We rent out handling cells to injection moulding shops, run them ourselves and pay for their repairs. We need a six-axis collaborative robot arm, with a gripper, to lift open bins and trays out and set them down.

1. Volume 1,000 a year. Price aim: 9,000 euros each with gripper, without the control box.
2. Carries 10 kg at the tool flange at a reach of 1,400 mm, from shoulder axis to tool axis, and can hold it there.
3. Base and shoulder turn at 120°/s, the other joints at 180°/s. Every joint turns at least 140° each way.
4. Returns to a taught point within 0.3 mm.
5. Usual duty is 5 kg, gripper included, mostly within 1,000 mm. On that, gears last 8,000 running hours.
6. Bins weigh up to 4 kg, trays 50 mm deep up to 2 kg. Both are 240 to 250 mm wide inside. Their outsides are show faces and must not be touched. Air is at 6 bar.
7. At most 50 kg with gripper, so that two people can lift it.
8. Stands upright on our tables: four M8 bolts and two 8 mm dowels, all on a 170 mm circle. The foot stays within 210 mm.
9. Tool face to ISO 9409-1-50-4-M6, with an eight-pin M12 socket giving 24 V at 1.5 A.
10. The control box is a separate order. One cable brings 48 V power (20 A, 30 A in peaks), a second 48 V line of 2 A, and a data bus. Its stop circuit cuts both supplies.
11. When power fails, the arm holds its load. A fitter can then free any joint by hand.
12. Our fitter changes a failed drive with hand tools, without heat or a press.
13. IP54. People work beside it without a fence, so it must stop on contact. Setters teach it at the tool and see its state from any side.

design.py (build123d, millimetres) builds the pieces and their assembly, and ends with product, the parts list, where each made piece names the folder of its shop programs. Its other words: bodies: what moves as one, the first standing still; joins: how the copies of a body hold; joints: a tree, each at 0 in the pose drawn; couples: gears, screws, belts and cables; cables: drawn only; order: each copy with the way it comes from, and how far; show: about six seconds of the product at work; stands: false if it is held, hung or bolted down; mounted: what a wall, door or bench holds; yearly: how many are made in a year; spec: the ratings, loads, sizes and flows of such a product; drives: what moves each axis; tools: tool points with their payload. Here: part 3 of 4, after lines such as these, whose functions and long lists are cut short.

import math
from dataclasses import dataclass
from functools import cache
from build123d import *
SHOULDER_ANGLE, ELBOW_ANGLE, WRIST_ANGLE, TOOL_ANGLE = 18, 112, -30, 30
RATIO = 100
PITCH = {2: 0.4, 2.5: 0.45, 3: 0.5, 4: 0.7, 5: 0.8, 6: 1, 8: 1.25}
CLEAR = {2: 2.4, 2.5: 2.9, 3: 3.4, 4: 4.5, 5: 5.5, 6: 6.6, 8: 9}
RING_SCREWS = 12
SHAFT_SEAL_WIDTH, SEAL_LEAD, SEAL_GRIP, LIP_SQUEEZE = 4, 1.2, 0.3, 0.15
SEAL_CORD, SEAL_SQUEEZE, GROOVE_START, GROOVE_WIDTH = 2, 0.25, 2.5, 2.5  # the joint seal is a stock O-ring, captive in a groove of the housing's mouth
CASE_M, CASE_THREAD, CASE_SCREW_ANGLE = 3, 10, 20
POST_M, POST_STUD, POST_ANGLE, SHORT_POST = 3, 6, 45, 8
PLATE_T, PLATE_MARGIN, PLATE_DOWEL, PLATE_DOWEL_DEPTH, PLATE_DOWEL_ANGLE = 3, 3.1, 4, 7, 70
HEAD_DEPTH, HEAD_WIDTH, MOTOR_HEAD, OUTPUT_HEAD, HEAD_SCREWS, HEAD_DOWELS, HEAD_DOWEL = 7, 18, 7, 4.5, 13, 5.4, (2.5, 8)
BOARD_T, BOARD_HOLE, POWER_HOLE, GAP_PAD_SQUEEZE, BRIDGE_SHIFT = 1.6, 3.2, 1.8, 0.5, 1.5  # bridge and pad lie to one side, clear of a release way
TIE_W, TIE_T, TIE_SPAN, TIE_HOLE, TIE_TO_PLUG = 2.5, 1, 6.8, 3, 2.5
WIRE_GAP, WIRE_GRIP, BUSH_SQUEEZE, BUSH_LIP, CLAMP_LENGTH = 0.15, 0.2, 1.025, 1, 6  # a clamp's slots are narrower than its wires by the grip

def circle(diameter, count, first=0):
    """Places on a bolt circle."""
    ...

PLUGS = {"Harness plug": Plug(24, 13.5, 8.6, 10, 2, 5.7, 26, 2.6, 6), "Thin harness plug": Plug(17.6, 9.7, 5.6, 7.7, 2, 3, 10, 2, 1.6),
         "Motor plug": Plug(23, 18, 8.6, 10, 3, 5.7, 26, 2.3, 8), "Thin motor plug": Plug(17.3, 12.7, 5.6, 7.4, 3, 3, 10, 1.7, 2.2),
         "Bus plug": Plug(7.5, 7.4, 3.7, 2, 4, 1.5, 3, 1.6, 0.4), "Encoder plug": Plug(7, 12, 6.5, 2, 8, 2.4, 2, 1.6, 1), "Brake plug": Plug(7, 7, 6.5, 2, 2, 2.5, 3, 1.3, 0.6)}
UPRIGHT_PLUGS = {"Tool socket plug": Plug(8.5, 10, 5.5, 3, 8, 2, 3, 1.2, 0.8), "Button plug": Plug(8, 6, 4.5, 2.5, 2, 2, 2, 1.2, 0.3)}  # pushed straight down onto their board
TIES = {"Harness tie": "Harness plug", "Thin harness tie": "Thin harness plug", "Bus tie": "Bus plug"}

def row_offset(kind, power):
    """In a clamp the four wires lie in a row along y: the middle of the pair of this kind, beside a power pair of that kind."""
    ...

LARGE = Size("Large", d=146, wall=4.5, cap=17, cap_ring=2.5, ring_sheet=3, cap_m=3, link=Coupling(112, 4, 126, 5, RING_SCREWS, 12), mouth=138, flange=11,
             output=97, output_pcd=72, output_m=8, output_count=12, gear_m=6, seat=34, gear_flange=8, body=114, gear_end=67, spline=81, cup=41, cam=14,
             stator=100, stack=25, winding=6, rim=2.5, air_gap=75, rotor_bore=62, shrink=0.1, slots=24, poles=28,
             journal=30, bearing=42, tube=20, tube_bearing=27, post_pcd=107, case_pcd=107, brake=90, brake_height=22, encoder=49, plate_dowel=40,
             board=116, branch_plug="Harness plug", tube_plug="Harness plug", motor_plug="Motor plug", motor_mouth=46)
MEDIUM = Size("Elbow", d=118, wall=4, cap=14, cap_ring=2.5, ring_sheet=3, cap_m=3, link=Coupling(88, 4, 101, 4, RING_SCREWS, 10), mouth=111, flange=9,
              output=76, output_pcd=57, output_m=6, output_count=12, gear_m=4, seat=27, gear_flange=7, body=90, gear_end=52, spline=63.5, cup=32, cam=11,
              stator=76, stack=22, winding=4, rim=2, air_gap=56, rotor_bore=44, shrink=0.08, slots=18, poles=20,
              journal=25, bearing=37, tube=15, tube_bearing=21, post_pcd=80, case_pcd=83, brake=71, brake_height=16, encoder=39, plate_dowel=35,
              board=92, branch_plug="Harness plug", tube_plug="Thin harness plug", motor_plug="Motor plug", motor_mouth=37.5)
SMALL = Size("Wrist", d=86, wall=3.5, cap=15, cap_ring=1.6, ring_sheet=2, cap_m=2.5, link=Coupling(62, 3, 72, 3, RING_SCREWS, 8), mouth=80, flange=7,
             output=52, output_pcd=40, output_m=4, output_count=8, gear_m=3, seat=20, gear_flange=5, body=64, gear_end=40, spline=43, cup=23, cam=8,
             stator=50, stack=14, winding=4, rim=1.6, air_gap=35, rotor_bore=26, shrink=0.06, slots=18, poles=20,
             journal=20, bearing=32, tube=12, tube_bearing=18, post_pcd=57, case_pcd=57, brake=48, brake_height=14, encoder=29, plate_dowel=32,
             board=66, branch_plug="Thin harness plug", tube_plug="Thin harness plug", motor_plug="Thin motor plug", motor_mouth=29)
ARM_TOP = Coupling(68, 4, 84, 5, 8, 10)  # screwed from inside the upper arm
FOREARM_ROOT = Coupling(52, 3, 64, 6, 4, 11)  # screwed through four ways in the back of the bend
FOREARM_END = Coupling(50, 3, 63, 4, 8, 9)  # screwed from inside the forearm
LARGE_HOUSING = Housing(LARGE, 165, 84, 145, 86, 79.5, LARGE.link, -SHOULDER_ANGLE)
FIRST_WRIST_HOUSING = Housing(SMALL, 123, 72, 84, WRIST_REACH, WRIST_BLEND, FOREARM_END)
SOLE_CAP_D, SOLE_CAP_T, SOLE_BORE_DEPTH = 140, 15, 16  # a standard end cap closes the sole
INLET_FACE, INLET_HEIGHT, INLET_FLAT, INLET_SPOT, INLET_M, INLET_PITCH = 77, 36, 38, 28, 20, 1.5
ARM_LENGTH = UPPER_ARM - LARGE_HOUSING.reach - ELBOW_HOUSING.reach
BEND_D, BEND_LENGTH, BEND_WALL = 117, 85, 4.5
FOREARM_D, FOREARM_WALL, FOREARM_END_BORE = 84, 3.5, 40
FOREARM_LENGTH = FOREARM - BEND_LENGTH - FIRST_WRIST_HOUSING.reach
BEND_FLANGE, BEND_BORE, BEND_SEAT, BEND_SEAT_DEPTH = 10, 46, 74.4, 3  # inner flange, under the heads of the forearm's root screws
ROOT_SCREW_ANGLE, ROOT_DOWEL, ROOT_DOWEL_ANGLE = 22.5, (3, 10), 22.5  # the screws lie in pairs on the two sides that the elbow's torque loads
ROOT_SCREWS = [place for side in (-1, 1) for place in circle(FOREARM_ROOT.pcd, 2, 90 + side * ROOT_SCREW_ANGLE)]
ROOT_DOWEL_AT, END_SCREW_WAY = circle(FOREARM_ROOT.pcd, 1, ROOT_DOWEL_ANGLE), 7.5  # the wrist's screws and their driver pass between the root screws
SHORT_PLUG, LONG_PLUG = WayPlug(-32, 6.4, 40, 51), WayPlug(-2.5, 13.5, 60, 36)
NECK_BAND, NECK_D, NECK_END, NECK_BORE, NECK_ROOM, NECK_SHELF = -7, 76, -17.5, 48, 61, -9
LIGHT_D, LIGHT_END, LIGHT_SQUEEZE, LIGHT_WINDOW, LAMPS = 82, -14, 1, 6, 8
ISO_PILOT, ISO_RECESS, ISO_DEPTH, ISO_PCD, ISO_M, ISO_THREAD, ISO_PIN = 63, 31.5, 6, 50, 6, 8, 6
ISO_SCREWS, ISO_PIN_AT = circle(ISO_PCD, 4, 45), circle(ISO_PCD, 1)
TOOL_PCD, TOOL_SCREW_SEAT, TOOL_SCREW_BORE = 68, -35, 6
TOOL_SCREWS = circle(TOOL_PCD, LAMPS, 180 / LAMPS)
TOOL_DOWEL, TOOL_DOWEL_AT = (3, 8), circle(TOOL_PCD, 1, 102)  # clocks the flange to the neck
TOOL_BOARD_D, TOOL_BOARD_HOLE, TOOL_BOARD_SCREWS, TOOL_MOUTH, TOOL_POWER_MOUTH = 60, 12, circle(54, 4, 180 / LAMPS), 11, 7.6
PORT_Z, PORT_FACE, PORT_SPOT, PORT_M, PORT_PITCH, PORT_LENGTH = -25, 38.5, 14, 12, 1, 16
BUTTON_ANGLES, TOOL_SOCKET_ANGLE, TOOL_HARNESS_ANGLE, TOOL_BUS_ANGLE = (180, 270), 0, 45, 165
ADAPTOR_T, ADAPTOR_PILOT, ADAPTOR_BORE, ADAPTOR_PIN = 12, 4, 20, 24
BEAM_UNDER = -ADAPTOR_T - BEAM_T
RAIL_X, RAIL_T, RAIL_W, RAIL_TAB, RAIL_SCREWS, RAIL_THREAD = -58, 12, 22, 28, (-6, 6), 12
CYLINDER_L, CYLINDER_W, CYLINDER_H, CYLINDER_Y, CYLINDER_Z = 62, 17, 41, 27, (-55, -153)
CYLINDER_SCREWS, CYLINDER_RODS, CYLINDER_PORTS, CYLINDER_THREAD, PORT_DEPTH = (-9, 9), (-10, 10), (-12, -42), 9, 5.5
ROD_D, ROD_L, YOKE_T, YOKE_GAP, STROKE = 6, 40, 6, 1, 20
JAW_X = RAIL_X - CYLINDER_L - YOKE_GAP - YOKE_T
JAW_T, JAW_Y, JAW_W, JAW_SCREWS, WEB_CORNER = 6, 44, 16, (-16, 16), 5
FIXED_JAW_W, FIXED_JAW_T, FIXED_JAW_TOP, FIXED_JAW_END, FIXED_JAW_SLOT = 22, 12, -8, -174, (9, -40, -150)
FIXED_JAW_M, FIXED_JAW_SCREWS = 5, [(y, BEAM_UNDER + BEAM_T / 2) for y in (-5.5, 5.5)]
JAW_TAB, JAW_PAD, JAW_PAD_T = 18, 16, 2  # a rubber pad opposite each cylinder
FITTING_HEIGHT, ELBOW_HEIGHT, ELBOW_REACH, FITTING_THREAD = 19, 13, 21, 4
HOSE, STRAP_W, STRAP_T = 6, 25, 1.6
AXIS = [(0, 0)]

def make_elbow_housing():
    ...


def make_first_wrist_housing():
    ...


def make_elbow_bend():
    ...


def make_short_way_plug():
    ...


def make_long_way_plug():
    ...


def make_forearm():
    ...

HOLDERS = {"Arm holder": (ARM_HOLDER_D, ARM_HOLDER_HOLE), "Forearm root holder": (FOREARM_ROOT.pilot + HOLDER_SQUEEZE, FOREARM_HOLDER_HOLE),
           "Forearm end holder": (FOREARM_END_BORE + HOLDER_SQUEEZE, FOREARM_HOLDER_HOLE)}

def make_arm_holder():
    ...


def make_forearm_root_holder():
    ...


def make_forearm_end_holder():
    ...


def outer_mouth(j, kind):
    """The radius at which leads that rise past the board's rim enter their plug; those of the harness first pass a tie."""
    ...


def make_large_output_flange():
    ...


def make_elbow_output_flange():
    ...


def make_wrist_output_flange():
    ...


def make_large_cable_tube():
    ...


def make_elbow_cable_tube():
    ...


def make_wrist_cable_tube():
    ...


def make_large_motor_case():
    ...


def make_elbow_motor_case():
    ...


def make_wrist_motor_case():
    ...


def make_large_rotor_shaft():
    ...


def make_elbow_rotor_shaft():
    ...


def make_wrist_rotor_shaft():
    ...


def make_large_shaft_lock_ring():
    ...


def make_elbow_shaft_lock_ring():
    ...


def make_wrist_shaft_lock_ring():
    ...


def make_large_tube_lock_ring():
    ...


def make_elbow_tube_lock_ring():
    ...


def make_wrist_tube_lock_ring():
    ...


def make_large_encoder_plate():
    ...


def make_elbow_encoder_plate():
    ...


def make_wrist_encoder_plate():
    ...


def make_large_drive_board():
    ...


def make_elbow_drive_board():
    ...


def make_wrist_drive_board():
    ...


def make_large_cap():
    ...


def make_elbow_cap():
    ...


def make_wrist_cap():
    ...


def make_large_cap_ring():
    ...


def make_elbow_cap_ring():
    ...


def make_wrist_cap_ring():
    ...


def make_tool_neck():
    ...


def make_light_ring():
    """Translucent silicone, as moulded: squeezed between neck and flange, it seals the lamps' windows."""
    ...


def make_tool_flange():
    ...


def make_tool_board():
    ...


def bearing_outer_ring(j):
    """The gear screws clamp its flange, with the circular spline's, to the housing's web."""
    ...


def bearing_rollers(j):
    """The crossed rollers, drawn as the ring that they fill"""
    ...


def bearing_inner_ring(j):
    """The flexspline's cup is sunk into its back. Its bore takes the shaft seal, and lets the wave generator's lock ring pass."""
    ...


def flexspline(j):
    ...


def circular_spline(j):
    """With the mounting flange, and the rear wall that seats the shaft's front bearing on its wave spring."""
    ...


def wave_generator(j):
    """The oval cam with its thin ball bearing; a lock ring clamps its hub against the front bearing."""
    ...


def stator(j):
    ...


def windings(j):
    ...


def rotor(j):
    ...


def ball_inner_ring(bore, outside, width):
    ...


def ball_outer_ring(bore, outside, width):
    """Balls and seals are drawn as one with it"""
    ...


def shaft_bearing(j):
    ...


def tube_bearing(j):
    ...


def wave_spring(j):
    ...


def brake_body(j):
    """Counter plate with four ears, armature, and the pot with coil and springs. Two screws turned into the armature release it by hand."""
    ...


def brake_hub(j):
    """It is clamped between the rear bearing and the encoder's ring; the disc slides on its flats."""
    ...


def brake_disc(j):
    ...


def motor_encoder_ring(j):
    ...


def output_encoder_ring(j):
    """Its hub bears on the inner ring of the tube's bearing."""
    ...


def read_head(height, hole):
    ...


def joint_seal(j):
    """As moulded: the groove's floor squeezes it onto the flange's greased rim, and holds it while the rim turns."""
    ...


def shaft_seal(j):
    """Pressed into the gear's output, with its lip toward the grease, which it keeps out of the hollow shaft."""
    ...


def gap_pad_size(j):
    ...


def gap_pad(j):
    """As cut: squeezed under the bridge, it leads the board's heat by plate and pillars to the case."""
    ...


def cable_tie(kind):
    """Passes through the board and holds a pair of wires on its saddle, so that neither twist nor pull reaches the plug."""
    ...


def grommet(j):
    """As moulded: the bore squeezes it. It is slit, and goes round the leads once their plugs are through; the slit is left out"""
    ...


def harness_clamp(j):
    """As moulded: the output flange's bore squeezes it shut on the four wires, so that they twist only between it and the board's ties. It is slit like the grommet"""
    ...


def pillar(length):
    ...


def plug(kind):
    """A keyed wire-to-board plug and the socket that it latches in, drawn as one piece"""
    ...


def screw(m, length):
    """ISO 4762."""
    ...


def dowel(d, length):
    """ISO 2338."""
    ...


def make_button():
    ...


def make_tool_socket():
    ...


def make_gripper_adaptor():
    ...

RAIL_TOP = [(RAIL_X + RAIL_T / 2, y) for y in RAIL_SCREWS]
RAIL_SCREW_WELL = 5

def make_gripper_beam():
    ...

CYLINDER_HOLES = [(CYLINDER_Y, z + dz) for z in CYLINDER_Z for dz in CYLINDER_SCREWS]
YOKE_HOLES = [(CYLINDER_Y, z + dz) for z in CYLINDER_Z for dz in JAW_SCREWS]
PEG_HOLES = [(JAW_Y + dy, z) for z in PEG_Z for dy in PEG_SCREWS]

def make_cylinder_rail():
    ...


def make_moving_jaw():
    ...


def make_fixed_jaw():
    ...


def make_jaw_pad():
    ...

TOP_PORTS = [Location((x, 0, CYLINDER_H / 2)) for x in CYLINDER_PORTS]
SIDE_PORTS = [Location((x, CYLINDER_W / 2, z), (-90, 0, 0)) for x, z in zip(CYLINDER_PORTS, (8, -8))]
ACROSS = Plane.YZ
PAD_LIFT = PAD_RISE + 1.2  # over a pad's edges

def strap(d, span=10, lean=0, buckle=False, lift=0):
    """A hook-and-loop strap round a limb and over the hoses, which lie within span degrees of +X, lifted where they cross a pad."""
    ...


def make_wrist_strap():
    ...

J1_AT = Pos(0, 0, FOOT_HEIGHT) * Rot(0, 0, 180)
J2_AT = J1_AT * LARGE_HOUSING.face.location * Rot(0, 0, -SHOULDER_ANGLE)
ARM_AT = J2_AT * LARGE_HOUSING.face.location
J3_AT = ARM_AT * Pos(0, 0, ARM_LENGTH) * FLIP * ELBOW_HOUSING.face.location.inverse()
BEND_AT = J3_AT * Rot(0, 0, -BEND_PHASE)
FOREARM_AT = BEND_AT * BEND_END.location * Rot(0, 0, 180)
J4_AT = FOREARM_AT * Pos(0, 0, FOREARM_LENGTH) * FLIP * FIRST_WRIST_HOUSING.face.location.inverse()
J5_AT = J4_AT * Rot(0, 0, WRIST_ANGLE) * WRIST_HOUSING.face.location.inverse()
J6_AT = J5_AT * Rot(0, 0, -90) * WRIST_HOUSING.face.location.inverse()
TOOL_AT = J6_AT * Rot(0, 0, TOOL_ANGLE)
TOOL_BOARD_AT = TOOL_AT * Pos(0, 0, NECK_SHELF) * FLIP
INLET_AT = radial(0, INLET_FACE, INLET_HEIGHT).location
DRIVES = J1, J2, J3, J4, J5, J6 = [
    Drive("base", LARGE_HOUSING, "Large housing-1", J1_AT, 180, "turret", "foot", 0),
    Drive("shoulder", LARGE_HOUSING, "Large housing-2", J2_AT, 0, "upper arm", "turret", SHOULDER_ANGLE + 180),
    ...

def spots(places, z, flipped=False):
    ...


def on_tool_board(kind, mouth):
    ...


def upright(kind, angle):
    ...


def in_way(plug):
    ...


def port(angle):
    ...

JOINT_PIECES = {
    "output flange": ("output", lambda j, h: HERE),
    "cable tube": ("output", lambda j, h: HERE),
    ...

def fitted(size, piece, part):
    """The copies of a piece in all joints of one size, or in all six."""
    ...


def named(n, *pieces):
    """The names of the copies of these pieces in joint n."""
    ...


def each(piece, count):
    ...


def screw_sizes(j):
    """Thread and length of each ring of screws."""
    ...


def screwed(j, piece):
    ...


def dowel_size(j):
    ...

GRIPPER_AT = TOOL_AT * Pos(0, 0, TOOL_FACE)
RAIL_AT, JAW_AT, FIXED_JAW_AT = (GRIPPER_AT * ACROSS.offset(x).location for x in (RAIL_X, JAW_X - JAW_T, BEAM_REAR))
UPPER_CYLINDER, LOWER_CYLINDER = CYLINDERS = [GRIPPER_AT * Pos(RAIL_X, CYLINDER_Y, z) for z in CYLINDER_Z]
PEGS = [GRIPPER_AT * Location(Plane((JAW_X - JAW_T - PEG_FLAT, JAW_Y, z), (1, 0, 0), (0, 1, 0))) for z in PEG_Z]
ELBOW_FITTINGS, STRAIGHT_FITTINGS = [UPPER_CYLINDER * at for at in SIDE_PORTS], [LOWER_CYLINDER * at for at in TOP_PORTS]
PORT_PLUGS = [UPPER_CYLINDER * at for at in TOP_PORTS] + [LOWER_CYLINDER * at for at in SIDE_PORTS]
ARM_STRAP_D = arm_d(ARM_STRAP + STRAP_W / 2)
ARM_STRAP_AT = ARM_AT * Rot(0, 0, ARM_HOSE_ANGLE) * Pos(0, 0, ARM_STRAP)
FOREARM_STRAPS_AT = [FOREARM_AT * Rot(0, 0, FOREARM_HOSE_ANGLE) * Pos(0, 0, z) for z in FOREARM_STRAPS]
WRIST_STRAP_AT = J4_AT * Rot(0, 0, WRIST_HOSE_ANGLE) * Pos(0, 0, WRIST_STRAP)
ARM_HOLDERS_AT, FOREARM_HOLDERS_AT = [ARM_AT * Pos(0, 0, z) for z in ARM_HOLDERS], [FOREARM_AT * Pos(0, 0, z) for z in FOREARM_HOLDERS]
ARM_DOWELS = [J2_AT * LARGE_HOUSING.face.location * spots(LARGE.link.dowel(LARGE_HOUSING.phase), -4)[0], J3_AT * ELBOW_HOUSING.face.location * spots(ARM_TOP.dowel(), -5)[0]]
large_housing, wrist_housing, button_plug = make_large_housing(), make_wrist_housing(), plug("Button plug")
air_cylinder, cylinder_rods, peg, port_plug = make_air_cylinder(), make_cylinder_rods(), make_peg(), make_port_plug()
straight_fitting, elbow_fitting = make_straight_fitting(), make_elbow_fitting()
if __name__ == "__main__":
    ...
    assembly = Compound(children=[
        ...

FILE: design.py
        *[ARM_AT * at * screw(5, 20) for at in spots(ARM_TOP.screws(), ARM_LENGTH - ARM_TOP.thick, True)],  # Arm top screw
        *[at * dowel(5, 14) for at in ARM_DOWELS],  # Arm dowel
        J3_AT * make_elbow_housing(),  # Elbow housing-1
        BEND_AT * make_elbow_bend(),  # Elbow bend-1
        FOREARM_AT * make_forearm(),  # Forearm-1
        *[FOREARM_AT * at * screw(4, 16) for at in spots(FOREARM_END.screws(), FOREARM_LENGTH - FOREARM_END.thick, True)],  # Forearm end screw
        J4_AT * FIRST_WRIST_HOUSING.face.location * spots(FOREARM_END.dowel(), -4)[0] * dowel(4, 12),  # Forearm dowel-1
        *[FOREARM_AT * at * screw(FOREARM_ROOT.m, 20) for at in spots(ROOT_SCREWS, -BEND_FLANGE, True)],  # Forearm root screw
        FOREARM_AT * spots(ROOT_DOWEL_AT, -ROOT_DOWEL[1] / 2)[0] * dowel(*ROOT_DOWEL),  # Forearm root dowel-1
        *[at * make_short_way_plug() for at in in_way(SHORT_PLUG)],  # Short way plug
        *[at * make_long_way_plug() for at in in_way(LONG_PLUG)],  # Long way plug
        *[at * make_arm_holder() for at in ARM_HOLDERS_AT],  # Arm holder
        FOREARM_HOLDERS_AT[0] * make_forearm_root_holder(),  # Forearm root holder-1
        FOREARM_HOLDERS_AT[1] * make_forearm_end_holder(),  # Forearm end holder-1
        J4_AT * make_first_wrist_housing(),  # First wrist housing-1
        *[at * wrist_housing for at in (J5_AT, J6_AT)],  # Wrist housing
        *fitted(LARGE, "output flange", make_large_output_flange()),  # Large output flange
        *fitted(LARGE, "cable tube", make_large_cable_tube()),  # Large cable tube
        *fitted(LARGE, "rotor shaft", make_large_rotor_shaft()),  # Large rotor shaft
        *fitted(LARGE, "shaft lock ring", make_large_shaft_lock_ring()),  # Large shaft lock ring
        *fitted(LARGE, "tube lock ring", make_large_tube_lock_ring()),  # Large tube lock ring
        *fitted(LARGE, "motor case", make_large_motor_case()),  # Large motor case
        *fitted(LARGE, "encoder plate", make_large_encoder_plate()),  # Large encoder plate
        *fitted(LARGE, "drive board", make_large_drive_board()),  # Large drive board
        *fitted(LARGE, "cap ring", make_large_cap_ring()),  # Large cap ring
        *fitted(LARGE, "cap", make_large_cap()),  # Large cap
        *fitted(LARGE, "joint seal", joint_seal(LARGE)),  # Large joint seal
        *fitted(LARGE, "grommet", grommet(LARGE)),  # Large grommet
        *fitted(LARGE, "shaft seal", shaft_seal(LARGE)),  # Large shaft seal
        *fitted(LARGE, "gap pad", gap_pad(LARGE)),  # Large gap pad
        *fitted(LARGE, "harness clamp", harness_clamp(LARGE)),  # Large harness clamp
        *fitted(LARGE, "plate dowel", dowel(PLATE_DOWEL, LARGE.plate_dowel)),  # Large plate dowel
        *fitted(LARGE, "long pillar", pillar(LARGE.long_post)),  # Large long pillar
        *fitted(LARGE, "flange dowel", dowel(*dowel_size(LARGE))),  # Large flange dowel
        *fitted(LARGE, "circular spline", circular_spline(LARGE)),  # Large circular spline
        *fitted(LARGE, "flexspline", flexspline(LARGE)),  # Large flexspline
        *fitted(LARGE, "wave generator", wave_generator(LARGE)),  # Large wave generator
        *fitted(LARGE, "output bearing outer ring", bearing_outer_ring(LARGE)),  # Large output bearing outer ring
        *fitted(LARGE, "output bearing rollers", bearing_rollers(LARGE)),  # Large output bearing rollers
        *fitted(LARGE, "output bearing inner ring", bearing_inner_ring(LARGE)),  # Large output bearing inner ring
        *fitted(LARGE, "stator", stator(LARGE)),  # Large stator
        *fitted(LARGE, "windings", windings(LARGE)),  # Large windings
        *fitted(LARGE, "rotor", rotor(LARGE)),  # Large rotor
        *fitted(LARGE, "shaft bearing inner ring", ball_inner_ring(*shaft_bearing(LARGE))),  # Large shaft bearing inner ring
        *fitted(LARGE, "shaft bearing outer ring", ball_outer_ring(*shaft_bearing(LARGE))),  # Large shaft bearing outer ring
        *fitted(LARGE, "tube bearing inner ring", ball_inner_ring(*tube_bearing(LARGE))),  # Large tube bearing inner ring
        *fitted(LARGE, "tube bearing outer ring", ball_outer_ring(*tube_bearing(LARGE))),  # Large tube bearing outer ring
        *fitted(LARGE, "wave spring", wave_spring(LARGE)),  # Large wave spring
        *fitted(LARGE, "brake", brake_body(LARGE)),  # Large brake
        *fitted(LARGE, "brake disc", brake_disc(LARGE)),  # Large brake disc

        *fitted(LARGE, "brake hub", brake_hub(LARGE)),  # Large brake hub
        *fitted(LARGE, "motor encoder ring", motor_encoder_ring(LARGE)),  # Large motor encoder ring
        *fitted(LARGE, "output encoder ring", output_encoder_ring(LARGE)),  # Large output encoder ring
        *fitted(LARGE, "motor read head", read_head(MOTOR_HEAD, 2)),  # Large motor read head
        *fitted(LARGE, "output read head", read_head(OUTPUT_HEAD, CLEAR[2])),  # Large output read head
        *screwed(LARGE, "link screw"),  # Large link screw
        *screwed(LARGE, "output screw"),  # Large output screw
        *screwed(LARGE, "gear screw"),  # Large gear screw
        *screwed(LARGE, "case screw"),  # Large case screw
        *screwed(LARGE, "cap screw"),  # Large cap screw
        *fitted(MEDIUM, "output flange", make_elbow_output_flange()),  # Elbow output flange
        *fitted(MEDIUM, "cable tube", make_elbow_cable_tube()),  # Elbow cable tube
        *fitted(MEDIUM, "rotor shaft", make_elbow_rotor_shaft()),  # Elbow rotor shaft
        *fitted(MEDIUM, "shaft lock ring", make_elbow_shaft_lock_ring()),  # Elbow shaft lock ring
        *fitted(MEDIUM, "tube lock ring", make_elbow_tube_lock_ring()),  # Elbow tube lock ring
        *fitted(MEDIUM, "motor case", make_elbow_motor_case()),  # Elbow motor case
        *fitted(MEDIUM, "encoder plate", make_elbow_encoder_plate()),  # Elbow encoder plate
        *fitted(MEDIUM, "drive board", make_elbow_drive_board()),  # Elbow drive board
        *fitted(MEDIUM, "cap ring", make_elbow_cap_ring()),  # Elbow cap ring
        *fitted(MEDIUM, "cap", make_elbow_cap()),  # Elbow cap
        *fitted(MEDIUM, "joint seal", joint_seal(MEDIUM)),  # Elbow joint seal
        *fitted(MEDIUM, "grommet", grommet(MEDIUM)),  # Elbow grommet
        *fitted(MEDIUM, "shaft seal", shaft_seal(MEDIUM)),  # Elbow shaft seal
        *fitted(MEDIUM, "gap pad", gap_pad(MEDIUM)),  # Elbow gap pad
        *fitted(MEDIUM, "harness clamp", harness_clamp(MEDIUM)),  # Elbow harness clamp
        *fitted(MEDIUM, "plate dowel", dowel(PLATE_DOWEL, MEDIUM.plate_dowel)),  # Elbow plate dowel
        *fitted(MEDIUM, "long pillar", pillar(MEDIUM.long_post)),  # Elbow long pillar
        *fitted(MEDIUM, "flange dowel", dowel(*dowel_size(MEDIUM))),  # Elbow flange dowel
        *fitted(MEDIUM, "circular spline", circular_spline(MEDIUM)),  # Elbow circular spline
        *fitted(MEDIUM, "flexspline", flexspline(MEDIUM)),  # Elbow flexspline
        *fitted(MEDIUM, "wave generator", wave_generator(MEDIUM)),  # Elbow wave generator
        *fitted(MEDIUM, "output bearing outer ring", bearing_outer_ring(MEDIUM)),  # Elbow output bearing outer ring
        *fitted(MEDIUM, "output bearing rollers", bearing_rollers(MEDIUM)),  # Elbow output bearing rollers
        *fitted(MEDIUM, "output bearing inner ring", bearing_inner_ring(MEDIUM)),  # Elbow output bearing inner ring
        *fitted(MEDIUM, "stator", stator(MEDIUM)),  # Elbow stator
        *fitted(MEDIUM, "windings", windings(MEDIUM)),  # Elbow windings
        *fitted(MEDIUM, "rotor", rotor(MEDIUM)),  # Elbow rotor
        *fitted(MEDIUM, "shaft bearing inner ring", ball_inner_ring(*shaft_bearing(MEDIUM))),  # Elbow shaft bearing inner ring
        *fitted(MEDIUM, "shaft bearing outer ring", ball_outer_ring(*shaft_bearing(MEDIUM))),  # Elbow shaft bearing outer ring
        *fitted(MEDIUM, "tube bearing inner ring", ball_inner_ring(*tube_bearing(MEDIUM))),  # Elbow tube bearing inner ring
        *fitted(MEDIUM, "tube bearing outer ring", ball_outer_ring(*tube_bearing(MEDIUM))),  # Elbow tube bearing outer ring
        *fitted(MEDIUM, "wave spring", wave_spring(MEDIUM)),  # Elbow wave spring
        *fitted(MEDIUM, "brake", brake_body(MEDIUM)),  # Elbow brake
        *fitted(MEDIUM, "brake disc", brake_disc(MEDIUM)),  # Elbow brake disc
        *fitted(MEDIUM, "brake hub", brake_hub(MEDIUM)),  # Elbow brake hub
        *fitted(MEDIUM, "motor encoder ring", motor_encoder_ring(MEDIUM)),  # Elbow motor encoder ring
        *fitted(MEDIUM, "output encoder ring", output_encoder_ring(MEDIUM)),  # Elbow output encoder ring
        *fitted(MEDIUM, "motor read head", read_head(MOTOR_HEAD, 2)),  # Elbow motor read head
        *fitted(MEDIUM, "output read head", read_head(OUTPUT_HEAD, CLEAR[2])),  # Elbow output read head
        *screwed(MEDIUM, "link screw"),  # Elbow link screw
        *screwed(MEDIUM, "output screw"),  # Elbow output screw
        *screwed(MEDIUM, "gear screw"),  # Elbow gear screw
        *screwed(MEDIUM, "case screw"),  # Elbow case screw
        *screwed(MEDIUM, "cap screw"),  # Elbow cap screw
        *fitted(SMALL, "output flange", make_wrist_output_flange()),  # Wrist output flange
        *fitted(SMALL, "cable tube", make_wrist_cable_tube()),  # Wrist cable tube
        *fitted(SMALL, "rotor shaft", make_wrist_rotor_shaft()),  # Wrist rotor shaft
        *fitted(SMALL, "shaft lock ring", make_wrist_shaft_lock_ring()),  # Wrist shaft lock ring
        *fitted(SMALL, "tube lock ring", make_wrist_tube_lock_ring()),  # Wrist tube lock ring
        *fitted(SMALL, "motor case", make_wrist_motor_case()),  # Wrist motor case
        *fitted(SMALL, "encoder plate", make_wrist_encoder_plate()),  # Wrist encoder plate
        *fitted(SMALL, "drive board", make_wrist_drive_board()),  # Wrist drive board
        *fitted(SMALL, "cap ring", make_wrist_cap_ring()),  # Wrist cap ring
        *fitted(SMALL, "cap", make_wrist_cap()),  # Wrist cap
        *fitted(SMALL, "joint seal", joint_seal(SMALL)),  # Wrist joint seal
        *fitted(SMALL, "grommet", grommet(SMALL)),  # Wrist grommet
        *fitted(SMALL, "shaft seal", shaft_seal(SMALL)),  # Wrist shaft seal
        *fitted(SMALL, "gap pad", gap_pad(SMALL)),  # Wrist gap pad
        *fitted(SMALL, "harness clamp", harness_clamp(SMALL)),  # Wrist harness clamp
        *fitted(SMALL, "plate dowel", dowel(PLATE_DOWEL, SMALL.plate_dowel)),  # Wrist plate dowel
        *fitted(SMALL, "long pillar", pillar(SMALL.long_post)),  # Wrist long pillar
        *fitted(SMALL, "flange dowel", dowel(*dowel_size(SMALL))),  # Wrist flange dowel
        *fitted(SMALL, "circular spline", circular_spline(SMALL)),  # Wrist circular spline
        *fitted(SMALL, "flexspline", flexspline(SMALL)),  # Wrist flexspline
        *fitted(SMALL, "wave generator", wave_generator(SMALL)),  # Wrist wave generator
        *fitted(SMALL, "output bearing outer ring", bearing_outer_ring(SMALL)),  # Wrist output bearing outer ring
        *fitted(SMALL, "output bearing rollers", bearing_rollers(SMALL)),  # Wrist output bearing rollers
        *fitted(SMALL, "output bearing inner ring", bearing_inner_ring(SMALL)),  # Wrist output bearing inner ring
        *fitted(SMALL, "stator", stator(SMALL)),  # Wrist stator
        *fitted(SMALL, "windings", windings(SMALL)),  # Wrist windings
        *fitted(SMALL, "rotor", rotor(SMALL)),  # Wrist rotor
        *fitted(SMALL, "shaft bearing inner ring", ball_inner_ring(*shaft_bearing(SMALL))),  # Wrist shaft bearing inner ring
        *fitted(SMALL, "shaft bearing outer ring", ball_outer_ring(*shaft_bearing(SMALL))),  # Wrist shaft bearing outer ring
        *fitted(SMALL, "tube bearing inner ring", ball_inner_ring(*tube_bearing(SMALL))),  # Wrist tube bearing inner ring
        *fitted(SMALL, "tube bearing outer ring", ball_outer_ring(*tube_bearing(SMALL))),  # Wrist tube bearing outer ring
        *fitted(SMALL, "wave spring", wave_spring(SMALL)),  # Wrist wave spring
        *fitted(SMALL, "brake", brake_body(SMALL)),  # Wrist brake
        *fitted(SMALL, "brake disc", brake_disc(SMALL)),  # Wrist brake disc
        *fitted(SMALL, "brake hub", brake_hub(SMALL)),  # Wrist brake hub
        *fitted(SMALL, "motor encoder ring", motor_encoder_ring(SMALL)),  # Wrist motor encoder ring
        *fitted(SMALL, "output encoder ring", output_encoder_ring(SMALL)),  # Wrist output encoder ring
        *fitted(SMALL, "motor read head", read_head(MOTOR_HEAD, 2)),  # Wrist motor read head
        *fitted(SMALL, "output read head", read_head(OUTPUT_HEAD, CLEAR[2])),  # Wrist output read head
        *screwed(SMALL, "link screw"),  # Wrist link screw
        *screwed(SMALL, "output screw"),  # Wrist output screw
        *screwed(SMALL, "gear screw"),  # Wrist gear screw
        *screwed(SMALL, "case screw"),  # Wrist case screw
        *screwed(SMALL, "cap screw"),  # Wrist cap screw
        *fitted(None, "Short pillar", pillar(SHORT_POST)),  # Short pillar
        *fitted(None, "Read head screw", screw(2, 12)),  # Read head screw
        *fitted(None, "Read head dowel", dowel(*HEAD_DOWEL)),  # Read head dowel
        *fitted(None, "Board screw", screw(POST_M, 6)),  # Board screw
        *fitted(None, "Harness plug", plug("Harness plug")),  # Harness plug
        *fitted(None, "Motor plug", plug("Motor plug")),  # Motor plug
        *fitted(None, "Thin harness plug", plug("Thin harness plug")),  # Thin harness plug
        *fitted(None, "Thin motor plug", plug("Thin motor plug")),  # Thin motor plug
        *fitted(None, "Bus plug", plug("Bus plug")),  # Bus plug
        *fitted(None, "Harness tie", cable_tie("Harness plug")),  # Harness tie
        *fitted(None, "Thin harness tie", cable_tie("Thin harness plug")),  # Thin harness tie
        *fitted(None, "Bus tie", cable_tie("Bus plug")),  # Bus tie
        *fitted(None, "Encoder plug", plug("Encoder plug")),  # Encoder plug
        *fitted(None, "Brake plug", plug("Brake plug")),  # Brake plug
        TOOL_AT * make_tool_neck(),  # Tool neck-1
        TOOL_AT * make_light_ring(),  # Light ring-1
        TOOL_AT * make_tool_flange(),  # Tool flange-1
        *[TOOL_AT * at * screw(3, 25) for at in spots(TOOL_SCREWS, TOOL_SCREW_SEAT, True)],  # Tool screw
        TOOL_AT * spots(TOOL_DOWEL_AT, NECK_END - TOOL_DOWEL[1] / 2)[0] * dowel(*TOOL_DOWEL),  # Tool dowel-1
        TOOL_BOARD_AT * make_tool_board(),  # Tool board-1
        *[TOOL_AT * at * screw(2.5, 6) for at in spots(TOOL_BOARD_SCREWS, NECK_SHELF - BOARD_T, True)],  # Tool board screw
        TOOL_AT * on_tool_board("Thin harness plug", TOOL_POWER_MOUTH) * plug("Thin harness plug"),  # Tool harness plug-1
        TOOL_AT * on_tool_board("Bus plug", TOOL_MOUTH) * plug("Bus plug"),  # Tool bus plug-1
        upright("Tool socket plug", TOOL_SOCKET_ANGLE) * plug("Tool socket plug"),  # Tool socket plug-1
        *[upright("Button plug", angle) * button_plug for angle in BUTTON_ANGLES],  # Button plug
        port(BUTTON_ANGLES[0]) * make_button(),  # Point button-1
        port(BUTTON_ANGLES[1]) * make_button(),  # Drag button-1
        port(TOOL_SOCKET_ANGLE) * make_tool_socket(),  # Tool socket-1
        GRIPPER_AT * make_gripper_adaptor(),  # Gripper adaptor-1
        GRIPPER_AT * spots(ISO_PIN_AT, ISO_THREAD - 2 - ADAPTOR_PIN)[0] * dowel(ISO_PIN, ADAPTOR_PIN),  # Gripper dowel-1
        GRIPPER_AT * make_gripper_beam(),  # Gripper beam-1
        *[GRIPPER_AT * at * screw(ISO_M, 30) for at in spots(ISO_SCREWS, BEAM_UNDER, True)],  # Gripper screw
        RAIL_AT * make_cylinder_rail(),  # Cylinder rail-1
        *[GRIPPER_AT * at * screw(5, 16) for at in spots(RAIL_TOP, -ADAPTOR_T - RAIL_SCREW_WELL)],  # Rail screw
        FIXED_JAW_AT * make_fixed_jaw(),  # Fixed jaw-1
        *[FIXED_JAW_AT * at * screw(FIXED_JAW_M, 20) for at in spots(FIXED_JAW_SCREWS, FIXED_JAW_T)],  # Fixed jaw screw
        *[FIXED_JAW_AT * at * make_jaw_pad() for at in spots([(CYLINDER_Y, z) for z in CYLINDER_Z], FIXED_JAW_T)],  # Jaw pad
        *[at * air_cylinder for at in CYLINDERS],  # Air cylinder
        *[at * cylinder_rods for at in CYLINDERS],  # Cylinder rods
        *[RAIL_AT * at * screw(4, 20) for at in spots(CYLINDER_HOLES, RAIL_T)],  # Cylinder screw
        *[at * straight_fitting for at in STRAIGHT_FITTINGS],  # Straight fitting
        *[at * elbow_fitting for at in ELBOW_FITTINGS],  # Elbow fitting
        *[at * port_plug for at in PORT_PLUGS],  # Port plug
        JAW_AT * make_moving_jaw(),  # Moving jaw-1
        *[JAW_AT * at * screw(3, 12) for at in spots(YOKE_HOLES, 0, True)],  # Yoke screw
        *[at * peg for at in PEGS],  # Peg
        *[JAW_AT * at * screw(3, 12) for at in spots(PEG_HOLES, JAW_T)],  # Peg screw
        ARM_STRAP_AT * strap(ARM_STRAP_D, lift=PAD_LIFT),  # Arm strap-1
        FOREARM_STRAPS_AT[0] * strap(FOREARM_D),  # Elbow strap-1
        FOREARM_STRAPS_AT[1] * strap(FOREARM_D, buckle=True),  # Forearm strap-1
        WRIST_STRAP_AT * make_wrist_strap(),  # Wrist strap-1
    ])


# The product


def point(at, x=0, y=0, z=0):
    return (at * Pos(x, y, z)).position


def way(at, x=0, y=0, z=1):
    return [round(v, 6) for v in point(at, x, y, z) - point(at)]


def made(name, material, finish):
    return {name: {"folder": name.lower().replace(" ", "_"), "material": material, "finish": finish}}


def bought(name, unit, material, finish, grams, **more):
    return {name: {"bought": unit, "material": material, "finish": finish, "grams": grams, **more}}


def cap_screws(name, m, length):
    return {name: {"bought": f"ISO4762 M{m}x{length}"}}


def tapped(places, m, z0, z1):
    return [{"male": False, "d": m, "pitch": PITCH[m], "from": [x, y, z0], "to": [x, y, z1]} for x, y in places]


def thread(at, m, depth):
    return {"male": False, "d": m, "pitch": PITCH[m], "from": point(at), "to": point(at, z=-depth)}


def barrel_thread(m, pitch, length):
    return [{"male": True, "d": m, "pitch": pitch, "from": [0, 0, 0], "to": [0, 0, -length]}]


@dataclass(frozen=True)
class Rating:

    gear: str
    nominal: float  # for 10,000 hours at 2,000 rpm
    lasting: float  # the gear's limit for the mean torque
    peak: float
    speed: float  # of the joint, degrees a second
    motor: float  # without a pause; three times as much at peak
    amps: float
    brake: float  # holds the loaded arm 1.5 times over, and slips before the gear's peak
    tilt: float  # moment that the output bearing takes
    grams: tuple  # circular spline, output bearing's outer ring, the rest of the gear, motor, brake without its hub

    rated = property(lambda r: min(r.lasting, math.floor(r.motor * RATIO * EFFICIENCY)))  # what gear and motor both hold without a pause


EFFICIENCY = 0.75
# 10 kg stretched level at full reach is within the shoulder's limit for the mean torque, but not a duty: for the gear's full life a cycle's cubic mean stays under its nominal torque.
RATINGS = {"Large": Rating("32", 178, 281, 433, 120, 4, 17, 4.2, 500, (1830, 450, 1450, 1130, 800)), "Elbow": Rating("25", 87, 140, 204, 180, 1.8, 11, 1.9, 230, (845, 237, 683, 520, 317)),
           "Wrist": Rating("17", 24, 39, 54, 180, 0.42, 4.4, 0.5, 70, (150, 87, 226, 162, 117))}
WHITE, CASTING, BAR, STEEL = "white paint", "aluminium A356", "aluminium 6061-T6", "steel C45"
FLANGES = {"Large": (STEEL, "nickel"), "Elbow": (BAR, "anodised aluminium"), "Wrist": (BAR, "anodised aluminium")}  # steel bears the M8 heads; the seal runs on nickel or a hard coat


def pillar_piece(name, length):
    return bought(name, f"male-female hexagon standoff M3 x {length} + {POST_STUD}, 5.5 across flats, brass", "brass", "brass", round(0.2 * length, 1),
                  threads=barrel_thread(POST_M, PITCH[POST_M], POST_STUD) + tapped(AXIS, POST_M, length, length - POST_STUD))


def tie_piece(name):
    return bought(name, f"cable tie {TIE_W} x 100 with saddle", "PA6", "black plastic", 0.2, flexible=True)


def joint_pieces(j):
    r = RATINGS[j.name]
    ring_g, race_g, gear_g, motor_g, brake_g = r.grams
    gear = f"strain wave reducer, hollow unit {r.gear}, long cup, with crossed roller bearing, {RATIO} to 1, {r.nominal} N m at 2000 rpm, mean up to {r.lasting} N m, peak {r.peak} N m, tilting {r.tilt} N m"
    motor = f"frameless torque motor {j.stator} x {j.stack}, bore {j.rotor_bore}, {r.motor} N m, 48 V, {r.amps} A"
    brake = f"spring-applied brake {r.brake} N m, 24 V, hollow, {j.brake} x {j.brake_height}, with release threads"
    bearing, steady = ("thin section bearing {} x {} x {}, radial, {}".format(*sizes, kind) for sizes, kind in ((shaft_bearing(j), "2RS, C3"), (tube_bearing(j), "ZZ")))
    fast, slow = (f"magnetic encoder ring and reader {j.encoder}, {kind}, 3.3 V" for kind in (f"bore {j.ring_seat}, absolute 17 bit", f"bore {j.tube}, absolute 19 bit"))
    n, pieces = j.name + " ", {}
    for entry in (
        made(n + "output flange", *FLANGES[j.name]), made(n + "cable tube", "stainless steel 304", "stainless steel"), made(n + "rotor shaft", STEEL, "ground steel"),
        made(n + "shaft lock ring", STEEL, "steel"), made(n + "tube lock ring", STEEL, "steel"),
        made(n + "motor case", BAR, "aluminium"), made(n + "encoder plate", "aluminium 5052-H32", "aluminium"), made(n + "drive board", "FR4", "green"),
        made(n + "cap ring", "silicone", "#b8372a rubber"), made(n + "cap", "PC-ABS", "white plastic"),
        bought(n + "circular spline", gear, "aluminium with a toothed steel ring" if j is SMALL else "alloy steel", "grey steel", ring_g,
               threads=tapped(j.case_screws, CASE_M, j.gear_end, j.gear_end - CASE_THREAD)),
        bought(n + "flexspline", gear, "alloy steel", "bright steel", round(0.09 * gear_g)),
        bought(n + "wave generator", gear, "alloy steel", "bright steel", round(0.29 * gear_g)),
        bought(n + "output bearing outer ring", gear, "bearing steel", "blackened steel", race_g),
        bought(n + "output bearing rollers", gear, "bearing steel", "bright steel", round(0.05 * gear_g)),
        bought(n + "output bearing inner ring", gear, "bearing steel", "ground steel", round(0.57 * gear_g), threads=tapped(j.output_screws, j.output_m, j.face, j.output_thread)),
        bought(n + "stator", motor, "laminated silicon steel", "steel", round(0.5 * motor_g)),
        bought(n + "windings", motor, "copper, potted", "copper", round(0.2 * motor_g)),
        bought(n + "rotor", motor, "steel ring with neodymium magnets", "nickel", round(0.3 * motor_g)),
        bought(n + "shaft bearing inner ring", bearing, "bearing steel", "ground steel", round(j.journal / 3)),
        bought(n + "shaft bearing outer ring", bearing, "bearing steel", "ground steel", round(j.bearing / 2.6)),
        bought(n + "tube bearing inner ring", steady, "bearing steel", "ground steel", round(j.tube / 10, 1)),
        bought(n + "tube bearing outer ring", steady, "bearing steel", "ground steel", round(j.tube_bearing / 8, 1)),
        bought(n + "wave spring", f"wave spring washer for a {j.bearing} mm bearing, 1.5 mm free, 50 N", "spring steel", "bright steel", 1, flexible=True),
        bought(n + "brake", brake, "mild steel S235", "zinc steel", round(0.93 * brake_g)),
        bought(n + "brake disc", brake, "steel disc with linings", "black linings", round(0.07 * brake_g)),
        bought(n + "brake hub", brake, STEEL, "blackened steel", round(j.journal**2 / 22)),
        bought(n + "motor encoder ring", fast, "stainless steel 430", "blackened steel", round(j.encoder**2 / 60)),
        bought(n + "motor read head", fast, "potted circuit board", "black plastic", 2.5, threads=tapped(circle(HEAD_SCREWS, 2, 90), 2, MOTOR_HEAD, 0)),
        bought(n + "output encoder ring", slow, "stainless steel 430", "blackened steel", round(j.encoder**2 / 50)),
        bought(n + "output read head", slow, "potted circuit board", "black plastic", 2),
        bought(n + "joint seal", f"O-ring {j.land} x {SEAL_CORD}, NBR 70, greased", "rubber NBR", "black rubber", round(j.land * SEAL_CORD**2 / 320, 1)),
        bought(n + "shaft seal", f"rotary lip seal {j.nose} x {j.shaft_seal} x {SHAFT_SEAL_WIDTH}, no spring, NBR on a steel insert", "rubber NBR", "black rubber", round(j.nose / 10, 1)),
        bought(n + "grommet", f"slit rubber edge bush for a {j.tube_bore} mm bore", "rubber EPDM", "black rubber", 0.2),
        bought(n + "gap pad", "soft thermal gap pad {} x {} x {}, self-adhesive, 3 W/mK".format(*gap_pad_size(j)), "silicone", "#9fb4c8 rubber", round(math.prod(gap_pad_size(j)) / 450, 1)),
        bought(n + "harness clamp", f"slit strain-relief insert for a {j.tube_bore} mm bore, four wires", "rubber EPDM", "black rubber", round(j.tube_bore**2 / 150, 1)),
        {n + "plate dowel": {"bought": f"ISO2338 {PLATE_DOWEL}x{j.plate_dowel}"}},
        pillar_piece(n + "long pillar", j.long_post),
        {n + "flange dowel": {"bought": "ISO2338 {}x{}".format(*dowel_size(j))}},
        *[cap_screws(n + piece, *sizes) for piece, sizes in screw_sizes(j).items()],
    ):
        pieces.update(entry)
    return pieces


def plug_piece(name, kind):
    p, entry = (PLUGS | UPRIGHT_PLUGS)[kind], ", upright" if kind in UPRIGHT_PLUGS else ""
    return bought(name, f"keyed wire-to-board plug and socket{entry}, latching, {p.poles} poles at {p.pitch} mm, {p.amps} A", "PA6", "#e8e4d4 plastic", p.grams)


CYLINDER = f"twin-rod air cylinder, bore 10, stroke {STROKE}, double acting, 90 N at 6 bar"
STRAPS = {"Arm strap": ", for the upper arm", "Elbow strap": "", "Forearm strap": ", with buckle", "Wrist strap": ", for the wrist"}
pieces = {}
for entry in (
    made("Foot", CASTING, "#7d8188 paint"),
    *[made(name, CASTING, WHITE) for name in ("Large housing", "Upper arm", "Elbow housing", "Elbow bend", "Forearm", "First wrist housing", "Wrist housing")],
    made("Collar", "rubber EPDM", "#6c727c rubber"), made("Tool neck", BAR, "anodised aluminium"), made("Tool flange", BAR, "anodised aluminium"),
    made("Light ring", "silicone", "#6fb4ff rubber"), made("Tool board", "FR4", "green"),
    *[made(name, "silicone", "white rubber") for name in ("Short way plug", "Long way plug")], *[made(name, "foam", "dark grey foam") for name in HOLDERS],
    *[joint_pieces(j) for j in (LARGE, MEDIUM, SMALL)],
    cap_screws("Arm root screw", 5, 20), cap_screws("Arm top screw", 5, 20), cap_screws("Forearm end screw", 4, 16), cap_screws("Read head screw", 2, 12),
    cap_screws("Forearm root screw", FOREARM_ROOT.m, 20),
    cap_screws("Board screw", 3, 6), cap_screws("Tool screw", 3, 25), cap_screws("Tool board screw", 2.5, 6),
    bought("Sole cap", f"end cap VK {SOLE_CAP_D} x {SOLE_CAP_T}, steel in NBR", "mild steel S235", "black rubber", 210),
    {"Arm dowel": {"bought": "ISO2338 5x14"}, "Forearm dowel": {"bought": "ISO2338 4x12"}},
    {name: {"bought": "ISO2338 {}x{}".format(*sizes)} for name, sizes in (("Forearm root dowel", ROOT_DOWEL), ("Read head dowel", HEAD_DOWEL), ("Tool dowel", TOOL_DOWEL))},
    pillar_piece("Short pillar", SHORT_POST), *[tie_piece(name) for name in TIES],
    *[plug_piece(kind, kind) for kind in PLUGS | UPRIGHT_PLUGS],
    plug_piece("Tool harness plug", "Thin harness plug"), plug_piece("Tool bus plug", "Bus plug"),
    bought("Point button", "panel push button 12 mm, momentary, flush, black, IP67, 2 A", "stainless steel 304", "black", 8, threads=barrel_thread(PORT_M, PORT_PITCH, 10)),
    bought("Drag button", "panel push button 12 mm, momentary, flush, bright, IP67, 2 A", "stainless steel 304", "stainless steel", 8, threads=barrel_thread(PORT_M, PORT_PITCH, 10)),
    bought("Tool socket", "circular connector M12 A, 8 pins, panel, screw-in, IP67, 30 V, 2 A", "brass", "nickel", 10, threads=barrel_thread(PORT_M, PORT_PITCH, 9)),
    bought("Base socket", "circular hybrid connector M20, 2 power and 4 signal pins, panel, IP67, 63 V, 40 A", "brass", "nickel", 60, threads=barrel_thread(INLET_M, INLET_PITCH, 9)),
    *[made(name, BAR, "anodised aluminium") for name in ("Gripper adaptor", "Moving jaw", "Peg")],
    *[made(name, BAR, "#77787c anodised aluminium") for name in ("Gripper beam", "Cylinder rail", "Fixed jaw")],
    bought("Air cylinder", CYLINDER, "aluminium 6063-T6", "anodised aluminium", 105, threads=[
        *[thread(Location(ACROSS) * at, 4, CYLINDER_THREAD) for at in spots([(0, z) for z in CYLINDER_SCREWS], 0)], *[thread(at, 5, PORT_DEPTH - 0.3) for at in TOP_PORTS + SIDE_PORTS]]),
    bought("Cylinder rods", CYLINDER, "stainless steel 304", "stainless steel", 40, threads=[thread(Location(ACROSS) * at, 3, YOKE_T) for at in spots([(0, z) for z in JAW_SCREWS], JAW_X - RAIL_X, True)]),
    bought("Jaw pad", f"self-adhesive rubber pad {JAW_PAD} x {JAW_PAD} x {JAW_PAD_T}, 60 Shore A", "rubber NBR", "black rubber", 0.6),
    bought("Straight fitting", "push-in air fitting M5, 6 mm tube, straight, black, 10 bar", "brass", "black plastic", 8, threads=barrel_thread(5, PITCH[5], FITTING_THREAD)),
    bought("Elbow fitting", "push-in air elbow M5, 6 mm tube, black, 10 bar", "brass", "black plastic", 6.7, threads=barrel_thread(5, PITCH[5], FITTING_THREAD)),
    cap_screws("Gripper screw", ISO_M, 30), cap_screws("Rail screw", 5, 16), cap_screws("Fixed jaw screw", FIXED_JAW_M, 20), cap_screws("Cylinder screw", 4, 20),
    cap_screws("Yoke screw", 3, 12), cap_screws("Peg screw", 3, 12), {"Gripper dowel": {"bought": f"ISO2338 {ISO_PIN}x{ADAPTOR_PIN}"}, "Port plug": {"bought": "ISO4026 M5x4"}},
    *[bought(name, f"hook-and-loop strap {STRAP_W} x 500{kind}", "fabric", "black fabric", 10, flexible=True) for name, kind in STRAPS.items()],
):
    pieces.update(entry)

TOOL_PLUGS = ["Tool harness plug-1", "Tool bus plug-1", "Tool socket plug-1", *each("Button plug", 2)]
bodies = {
    "foot": ["Foot-1", "Base socket-1", "Sole cap-1"],
    "turret": [],
    "upper arm": ["Upper arm-1", "Collar-1", *each("Arm root screw", RING_SCREWS), *each("Arm top screw", ARM_TOP.count), *each("Arm dowel", 2)],
    "forearm": ["Elbow bend-1", "Forearm-1", "Forearm dowel-1", "Forearm root dowel-1", *each("Forearm end screw", FOREARM_END.count), *each("Forearm root screw", FOREARM_ROOT.count)],
    "wrist link 1": [],
    "wrist link 2": [],
    "tool": ["Tool neck-1", "Tool dowel-1", "Light ring-1", "Tool flange-1", "Tool board-1", "Point button-1", "Drag button-1", "Tool socket-1", *TOOL_PLUGS, *each("Tool screw", LAMPS), *each("Tool board screw", 4)],
}
bodies["tool"] += ["Gripper adaptor-1", "Gripper dowel-1", "Gripper beam-1", "Cylinder rail-1", "Fixed jaw-1", *each("Gripper screw", 4), *each("Cylinder screw", 4), *each("Port plug", 4),
                   *[copy for name in ("Rail screw", "Fixed jaw screw", "Jaw pad", "Air cylinder", "Straight fitting", "Elbow fitting") for copy in each(name, 2)]]
bodies["jaw"] = ["Moving jaw-1", *each("Cylinder rods", 2), *each("Yoke screw", 4), *each("Peg", 3), *each("Peg screw", 6)]
WAY_PLUGS = [*each("Short way plug", 2), *each("Long way plug", 2)]
bodies["upper arm"] += ["Arm strap-1", *each("Arm holder", 2)]
bodies["forearm"] += ["Elbow strap-1", "Forearm strap-1", "Wrist strap-1", "Forearm root holder-1", "Forearm end holder-1", *WAY_PLUGS]
# "glue" is anaerobic retaining compound in the joints, and the pads' own adhesive
joins = [["Forearm root dowel-1", "Forearm-1", "press"], ["Sole cap-1", "Foot-1", "press"], ["Collar-1", "Upper arm-1", "press"], ["Arm dowel-1", "Upper arm-1", "press"], ["Arm dowel-2", "Upper arm-1", "press"],
         ["Forearm dowel-1", "Forearm-1", "press"], ["Tool dowel-1", "Tool neck-1", "press"], *[[name, "Tool board-1", "solder"] for name in TOOL_PLUGS],
         *[[name, "Fixed jaw-1", "glue"] for name in each("Jaw pad", 2)], *[[name, "Elbow bend-1", "press"] for name in WAY_PLUGS],
         *[[name, "Upper arm-1", "press"] for name in each("Arm holder", 2)], ["Forearm root holder-1", "Forearm-1", "press"], ["Forearm end holder-1", "Forearm-1", "press"]]
# The straps are wound on and close on themselves by hook and loop
joins += [["Gripper dowel-1", "Gripper adaptor-1", "press"], ["Arm strap-1", "Upper arm-1", "tie"], ["Elbow strap-1", "Forearm-1", "tie"], ["Forearm strap-1", "Forearm-1", "tie"],
          ["Wrist strap-1", "First wrist housing-1", "tie"]]
RANGES = [(-175, 175), (SHOULDER_ANGLE - 175, SHOULDER_ANGLE + 175), (ELBOW_ANGLE - 160, ELBOW_ANGLE + 160), (-WRIST_ANGLE - 175, -WRIST_ANGLE + 175), (90 - 175, 90 + 175), (-TOOL_ANGLE - 175, -TOOL_ANGLE + 175)]
joints, couples, drives = [], [], []

for n, travel in zip(DRIVES, RANGES):
    bodies[n.fixed].append(n.copy)
    for piece, (carrier, _) in JOINT_PIECES.items():
        bodies.setdefault(getattr(n, carrier), []).extend(named(n, piece))
    for first, second, how in (("stator", "motor case", "press"), ("rotor", "rotor shaft", "glue"), ("shaft bearing inner ring", "rotor shaft", "press"), ("cable tube", "output flange", "glue"),
                               ("flange dowel", "output flange", "press"), ("shaft seal", "output bearing inner ring", "press"), ("plate dowel", "motor case", "press"),
                               ("Read head dowel", "encoder plate", "press"), ("gap pad", "encoder plate", "glue"), ("grommet", "cable tube", "press"), ("harness clamp", "output flange", "press"),
                               ("harness clamp", "cable tube", "press"), *[(name, "drive board", "tie") for name in TIES], *[(name, "drive board", "solder") for name in PLUGS]):
        joins += [[copy, *named(n, second), how] for copy in named(n, first)]
    joins.append([*named(n, "joint seal"), n.copy, "press"])
    rides = n in (J1, J2)  # these two housings turn about their outputs
    line = {"type": "hinge", "at": point(n.at), "axis": way(n.at)}
    joints.append({"name": n.name, "on": n.output if rides else n.fixed, "moves": n.fixed if rides else n.output, "range": travel, **line})
    joints.append({"name": n.rotor, "on": n.fixed, "moves": n.rotor, **line})
    couples.append({"follows": n.rotor, "drive": n.name, "ratio": RATIO if rides else -RATIO, "between": named(n, "wave generator", "flexspline"), "unit": True})
    rating = RATINGS[n.size.name]
    drives.append({"joint": n.name, "by": named(n, "stator", "rotor"), "rated": rating.rated, "peak": rating.peak, "speed": rating.speed, "brake": True})
joints.append({"name": "grip", "type": "slide", "on": "tool", "moves": "jaw", "at": point(UPPER_CYLINDER), "axis": way(GRIPPER_AT, -1, 0, 0), "range": [0, STROKE]})
drives.append({"joint": "grip", "by": ["Air cylinder-1", "Cylinder rods-1"], "rated": 150, "peak": 180, "speed": 200})


def put(copies, at=None, side=1, travel=60):
    """A step of assembly along the z of a place: side 1 comes from +z."""
    return {"put": copies, "from": way(at, z=side), "travel": travel} if at else {"put": copies}


def group(name, *steps):
    return {"group": name, "steps": list(steps)}


def joint_module(n):
    """The drive is built on its gear and slid into the housing; the output flange closes it. Its leads go through the tube before grommet and clamp. With the lock rings and screws undone, it comes apart again."""
    j, of, tag = n.size, lambda *pieces: named(n, *pieces), n.name + " "
    back, front = (lambda copies, side=side: put(copies, n.at, side, n.housing.length + 20) for side in (1, -1))
    inner, outer, locks = of("shaft bearing inner ring"), of("shaft bearing outer ring"), of("shaft lock ring")
    return group(
        tag + "joint",
        group(tag + "shaft", put(of("rotor shaft")), front(of("rotor")), front([inner[0], outer[0]])),
        group(tag + "case", put(of("motor case")), front(of("stator", "windings")), back(of("plate dowel"))),
        group(tag + "motor", put([f"@{tag}shaft"]), back([f"@{tag}case"]), back([inner[1], outer[1]])),  # the shaft's nose stands on the anvil as the rear bearing is pressed on
        group(tag + "heads", put(of("encoder plate")), back(of("Read head dowel")), front(of("motor read head")), back(of("output read head")), back(of("Read head screw"))),
        group(tag + "drive",
              put(of("circular spline", "flexspline", "wave generator", "output bearing outer ring", "output bearing rollers", "output bearing inner ring")),
              back(of("wave spring")), back([f"@{tag}motor"]), front(locks[:1]), front(of("shaft seal")),
              back(of("brake", "brake disc", "brake hub")), back(of("case screw")), back(of("motor encoder ring")), back(locks[1:]),
              back(of("long pillar")), back([f"@{tag}heads"]), back(of("Short pillar"))),
        group(tag + "output", put(of("output flange")), back(of("cable tube")), front(of("flange dowel"))),
        put([n.copy]), front([f"@{tag}drive"]), front(of("gear screw")), front(of("joint seal")), front([f"@{tag}output"]), front(of("output screw")),
        back(of("tube bearing inner ring", "tube bearing outer ring")), back(of("output encoder ring")), back(of("tube lock ring")), back(of("grommet")), front(of("harness clamp")))


def closing(n):
    """The link screws are driven from the cap's end; the board follows, and all leads are plugged in on top of it and tied before the cap goes on."""
    back = lambda copies, travel=50: put(copies, n.at, 1, travel)
    board = group(n.name + " board", put(named(n, "drive board")), back(named(n, *PLUGS)), {"put": named(n, *TIES), "in_place": "tied"})
    return [back(named(n, "link screw"), n.housing.length + 20), back(named(n, "gap pad")), board, back([f"@{n.name} board"]),
            back(named(n, "Board screw")), back(named(n, "cap ring")), back(named(n, "cap")), back(named(n, "cap screw"))]


# The screws inside the upper arm and the forearm, and those at the upper arm's root, take a straight driver 600 mm long; those at the forearm's root one of 150 mm, through the bend's back.
# A drive is changed through its housing's mouth. To reach a dead joint's link screws, its brake is released by two screws through the ways in board and plate, and the link turned until they stand under their ways.
order = [
    put(["Foot-1"]), put(["Base socket-1"], INLET_AT),
    joint_module(J1), put(["@base joint"], J1_AT), *closing(J1), put(["Sole cap-1"], Location(), -1),
    joint_module(J2), put(["@shoulder joint"], J2_AT), *closing(J2),
    group("upper arm", put(["Upper arm-1"]), put(["Arm dowel-1"], ARM_AT, -1), put(["Arm dowel-2"], ARM_AT), joint_module(J3), put(["@elbow joint"], ARM_AT),
          put(each("Arm top screw", ARM_TOP.count), ARM_AT, -1, ARM_LENGTH + 30), *[put([name], ARM_AT, -1, ARM_LENGTH) for name in each("Arm holder", 2)[::-1]]),
    put(["@upper arm"], ARM_AT),
    *[{"put": [name for name, (_, y) in zip(each("Arm root screw", RING_SCREWS), LARGE.link.screws(LARGE_HOUSING.phase)) if side * y > 0],
       "path": [list(40 * Vector(way(ARM_AT))), list(150 * Vector(way(ARM_AT, 0, side, 0)))]} for side in (1, -1)],
    {"put": ["Collar-1"], "in_place": "opened"},  # it is slipped on the bare arm before the elbow's joint, waits there, and is now pulled down over the flange
    group("forearm", put(["Forearm-1"]), put(["Forearm dowel-1"], FOREARM_AT), put(["Forearm root dowel-1"], FOREARM_AT, -1), put(["Forearm end holder-1"], FOREARM_AT), joint_module(J4), put(["@wrist 1 joint"], FOREARM_AT),
          put(each("Forearm end screw", FOREARM_END.count), FOREARM_AT, -1, FOREARM_LENGTH + 30), put(["Forearm root holder-1"], FOREARM_AT, -1), put(["Elbow bend-1"], FOREARM_AT, -1),
          put(each("Forearm root screw", FOREARM_ROOT.count), FOREARM_AT, -1, BEND_LENGTH + BEND_D), put(WAY_PLUGS, FOREARM_AT, -1)),
    put(["@forearm"], J3_AT, -1), *closing(J3),
    joint_module(J5), put(["@wrist 2 joint"], J4_AT, -1), *closing(J4),
    joint_module(J6), put(["@wrist 3 joint"], J5_AT, -1), *closing(J5),
    group("tool neck", put(["Tool neck-1"]), put(["Tool dowel-1"], J6_AT, -1)), put(["@tool neck"], J6_AT, -1), *closing(J6),
    group("tool board", put(["Tool board-1"]), put(TOOL_PLUGS, TOOL_BOARD_AT)), put(["@tool board"], TOOL_BOARD_AT), put(each("Tool board screw", 4), TOOL_BOARD_AT), put(["Light ring-1"], TOOL_BOARD_AT),
    group("tool flange", put(["Tool flange-1"]), *[put([name], port(angle)) for name, angle in zip(("Point button-1", "Drag button-1", "Tool socket-1"), (*BUTTON_ANGLES, TOOL_SOCKET_ANGLE))]),
    put(["@tool flange"], TOOL_BOARD_AT), put(each("Tool screw", LAMPS), TOOL_BOARD_AT),
    group("jaw", put(["Moving jaw-1"]), put(each("Peg", 3), JAW_AT, -1), put(each("Peg screw", 6), JAW_AT)),
    *[group(f"cylinder {k + 1}", put([f"Air cylinder-{k + 1}", f"Cylinder rods-{k + 1}"]), put(each(kind, 2), fittings[0]), put(each("Port plug", 4)[2 * k:2 * k + 2], PORT_PLUGS[2 * k]))
      for k, (kind, fittings) in enumerate((("Elbow fitting", ELBOW_FITTINGS), ("Straight fitting", STRAIGHT_FITTINGS)))],
    group("gripper", put(["Cylinder rail-1"]), put(["@cylinder 1"], RAIL_AT, -1), put(["@cylinder 2"], RAIL_AT, -1), put(each("Cylinder screw", 4), RAIL_AT),
          put(["@jaw"], JAW_AT, -1), put(each("Yoke screw", 4), JAW_AT, -1), put(["Gripper beam-1"], GRIPPER_AT), put(each("Rail screw", 2), GRIPPER_AT),
          put(["Fixed jaw-1"], FIXED_JAW_AT), put(each("Fixed jaw screw", 2), FIXED_JAW_AT), put(each("Jaw pad", 2), FIXED_JAW_AT)),
    group("adaptor", put(["Gripper adaptor-1"]), put(["Gripper dowel-1"], GRIPPER_AT)),
    put(["@adaptor"], GRIPPER_AT, -1), put(["@gripper"], GRIPPER_AT, -1), put(each("Gripper screw", 4), GRIPPER_AT, -1, 200),
    *[{"put": [name + "-1"], "in_place": "wound"} for name in STRAPS],
]


def rounded(corners, radius):
    """Points and headings along straight runs, (x, z) or (x, y, z), that are joined by arcs."""
    corners = [Vector(*c) if len(c) == 3 else Vector(c[0], 0, c[1]) for c in corners]
    runs = [(b - a).normalized() for a, b in zip(corners, corners[1:])]
    path = [(corners[0], runs[0])]
    for corner, u, v in zip(corners[1:], runs, runs[1:]):
        turn, inward = math.radians(u.get_angle(v)), (v - u * u.dot(v)).normalized()
        start = corner - u * radius * math.tan(turn / 2)
        path += [(start + (u * math.sin(a) + inward * (1 - math.cos(a))) * radius, u * math.cos(a) + inward * math.sin(a)) for a in (0, turn / 3, 2 * turn / 3, turn)]
    path.append((corners[-1], runs[-1]))
    return [path[0]] + [b for a, b in zip(path, path[1:]) if (b[0] - a[0]).length > 0.3]


def leads(d, colours, *legs):
    """Wires side by side along legs (body, frame, points and headings), across each frame's XZ plane; they twist between two legs."""
    wires = []
    for k, colour in enumerate(colours):
        through, across = [], Vector(way(legs[0][1], 0, 1, 0))
        for body, at, path in legs:
            side = Vector(way(at, 0, 1, 0))
            across = side if side.dot(across) > -1e-3 else -side
            offset = across * (k - (len(colours) - 1) / 2) * (d + WIRE_GAP)
            through += [[body, point(at, *p) + offset, way(at, *heading)] for p, heading in path]
        wires.append({"d": d, "finish": colour + " plastic", "through": through})
    return wires


def wire_z(j, kind):
    return j.board_z + BOARD_T + PLUGS[kind].height / 2


def to_plug(j, kind):
    """Up past the board's rim and into an outer plug."""
    return [(j.riser, wire_z(j, kind)), (outer_mouth(j, kind), wire_z(j, kind))]


def backward(legs):
    return [(body, at, [(p, -heading) for p, heading in path[::-1]]) for body, at, path in legs[::-1]]


def straight(body, at, z0, z1, x=0):
    """A straight leg along the z of a place."""
    return body, at, rounded([(x, z0), (x, z1)], 0)


def by_tube(n, kind, side):
    """The legs from the harness clamp through the cable tube to an inner plug. The wires bow out to the tube's wall, which is their slack for the joint's twist."""
    j, p, y = n.size, PLUGS[kind], row_offset(kind, n.size.tube_plug)
    x, middle, twist = p.wire / 2 + 0.1, j.tube_end / 2, (n.turn + n.row + math.copysign(90, y) - side + 180) % 360 - 180
    return [straight(n.output, n.clamp * Pos(0, y), -BUSH_LIP, CLAMP_LENGTH), straight(n.fixed, n.at * Rot(0, 0, side + twist / 2), middle - 1, middle + 1, j.tube_bore / 2 - p.wire),
            (n.fixed, n.at * Rot(0, 0, side), rounded([(x, j.tube_end - 8), (x, wire_z(j, kind)), (j.inner_mouth, wire_z(j, kind))], p.bend))]


def by_branch(n, kind, side, shift):
    """The legs from the side branch to an outer plug."""
    j, h, bend = n.size, n.housing, PLUGS[kind].bend
    return [(n.fixed, n.at * Pos(0, shift), rounded([(j.riser + bend + 1, h.centre), (j.riser, h.centre), (j.riser, h.centre + bend + 1)], bend)),
            (n.fixed, n.at * Rot(0, 0, side), rounded([(j.riser, wire_z(j, kind) - bend - 2), *to_plug(j, kind)], bend))]
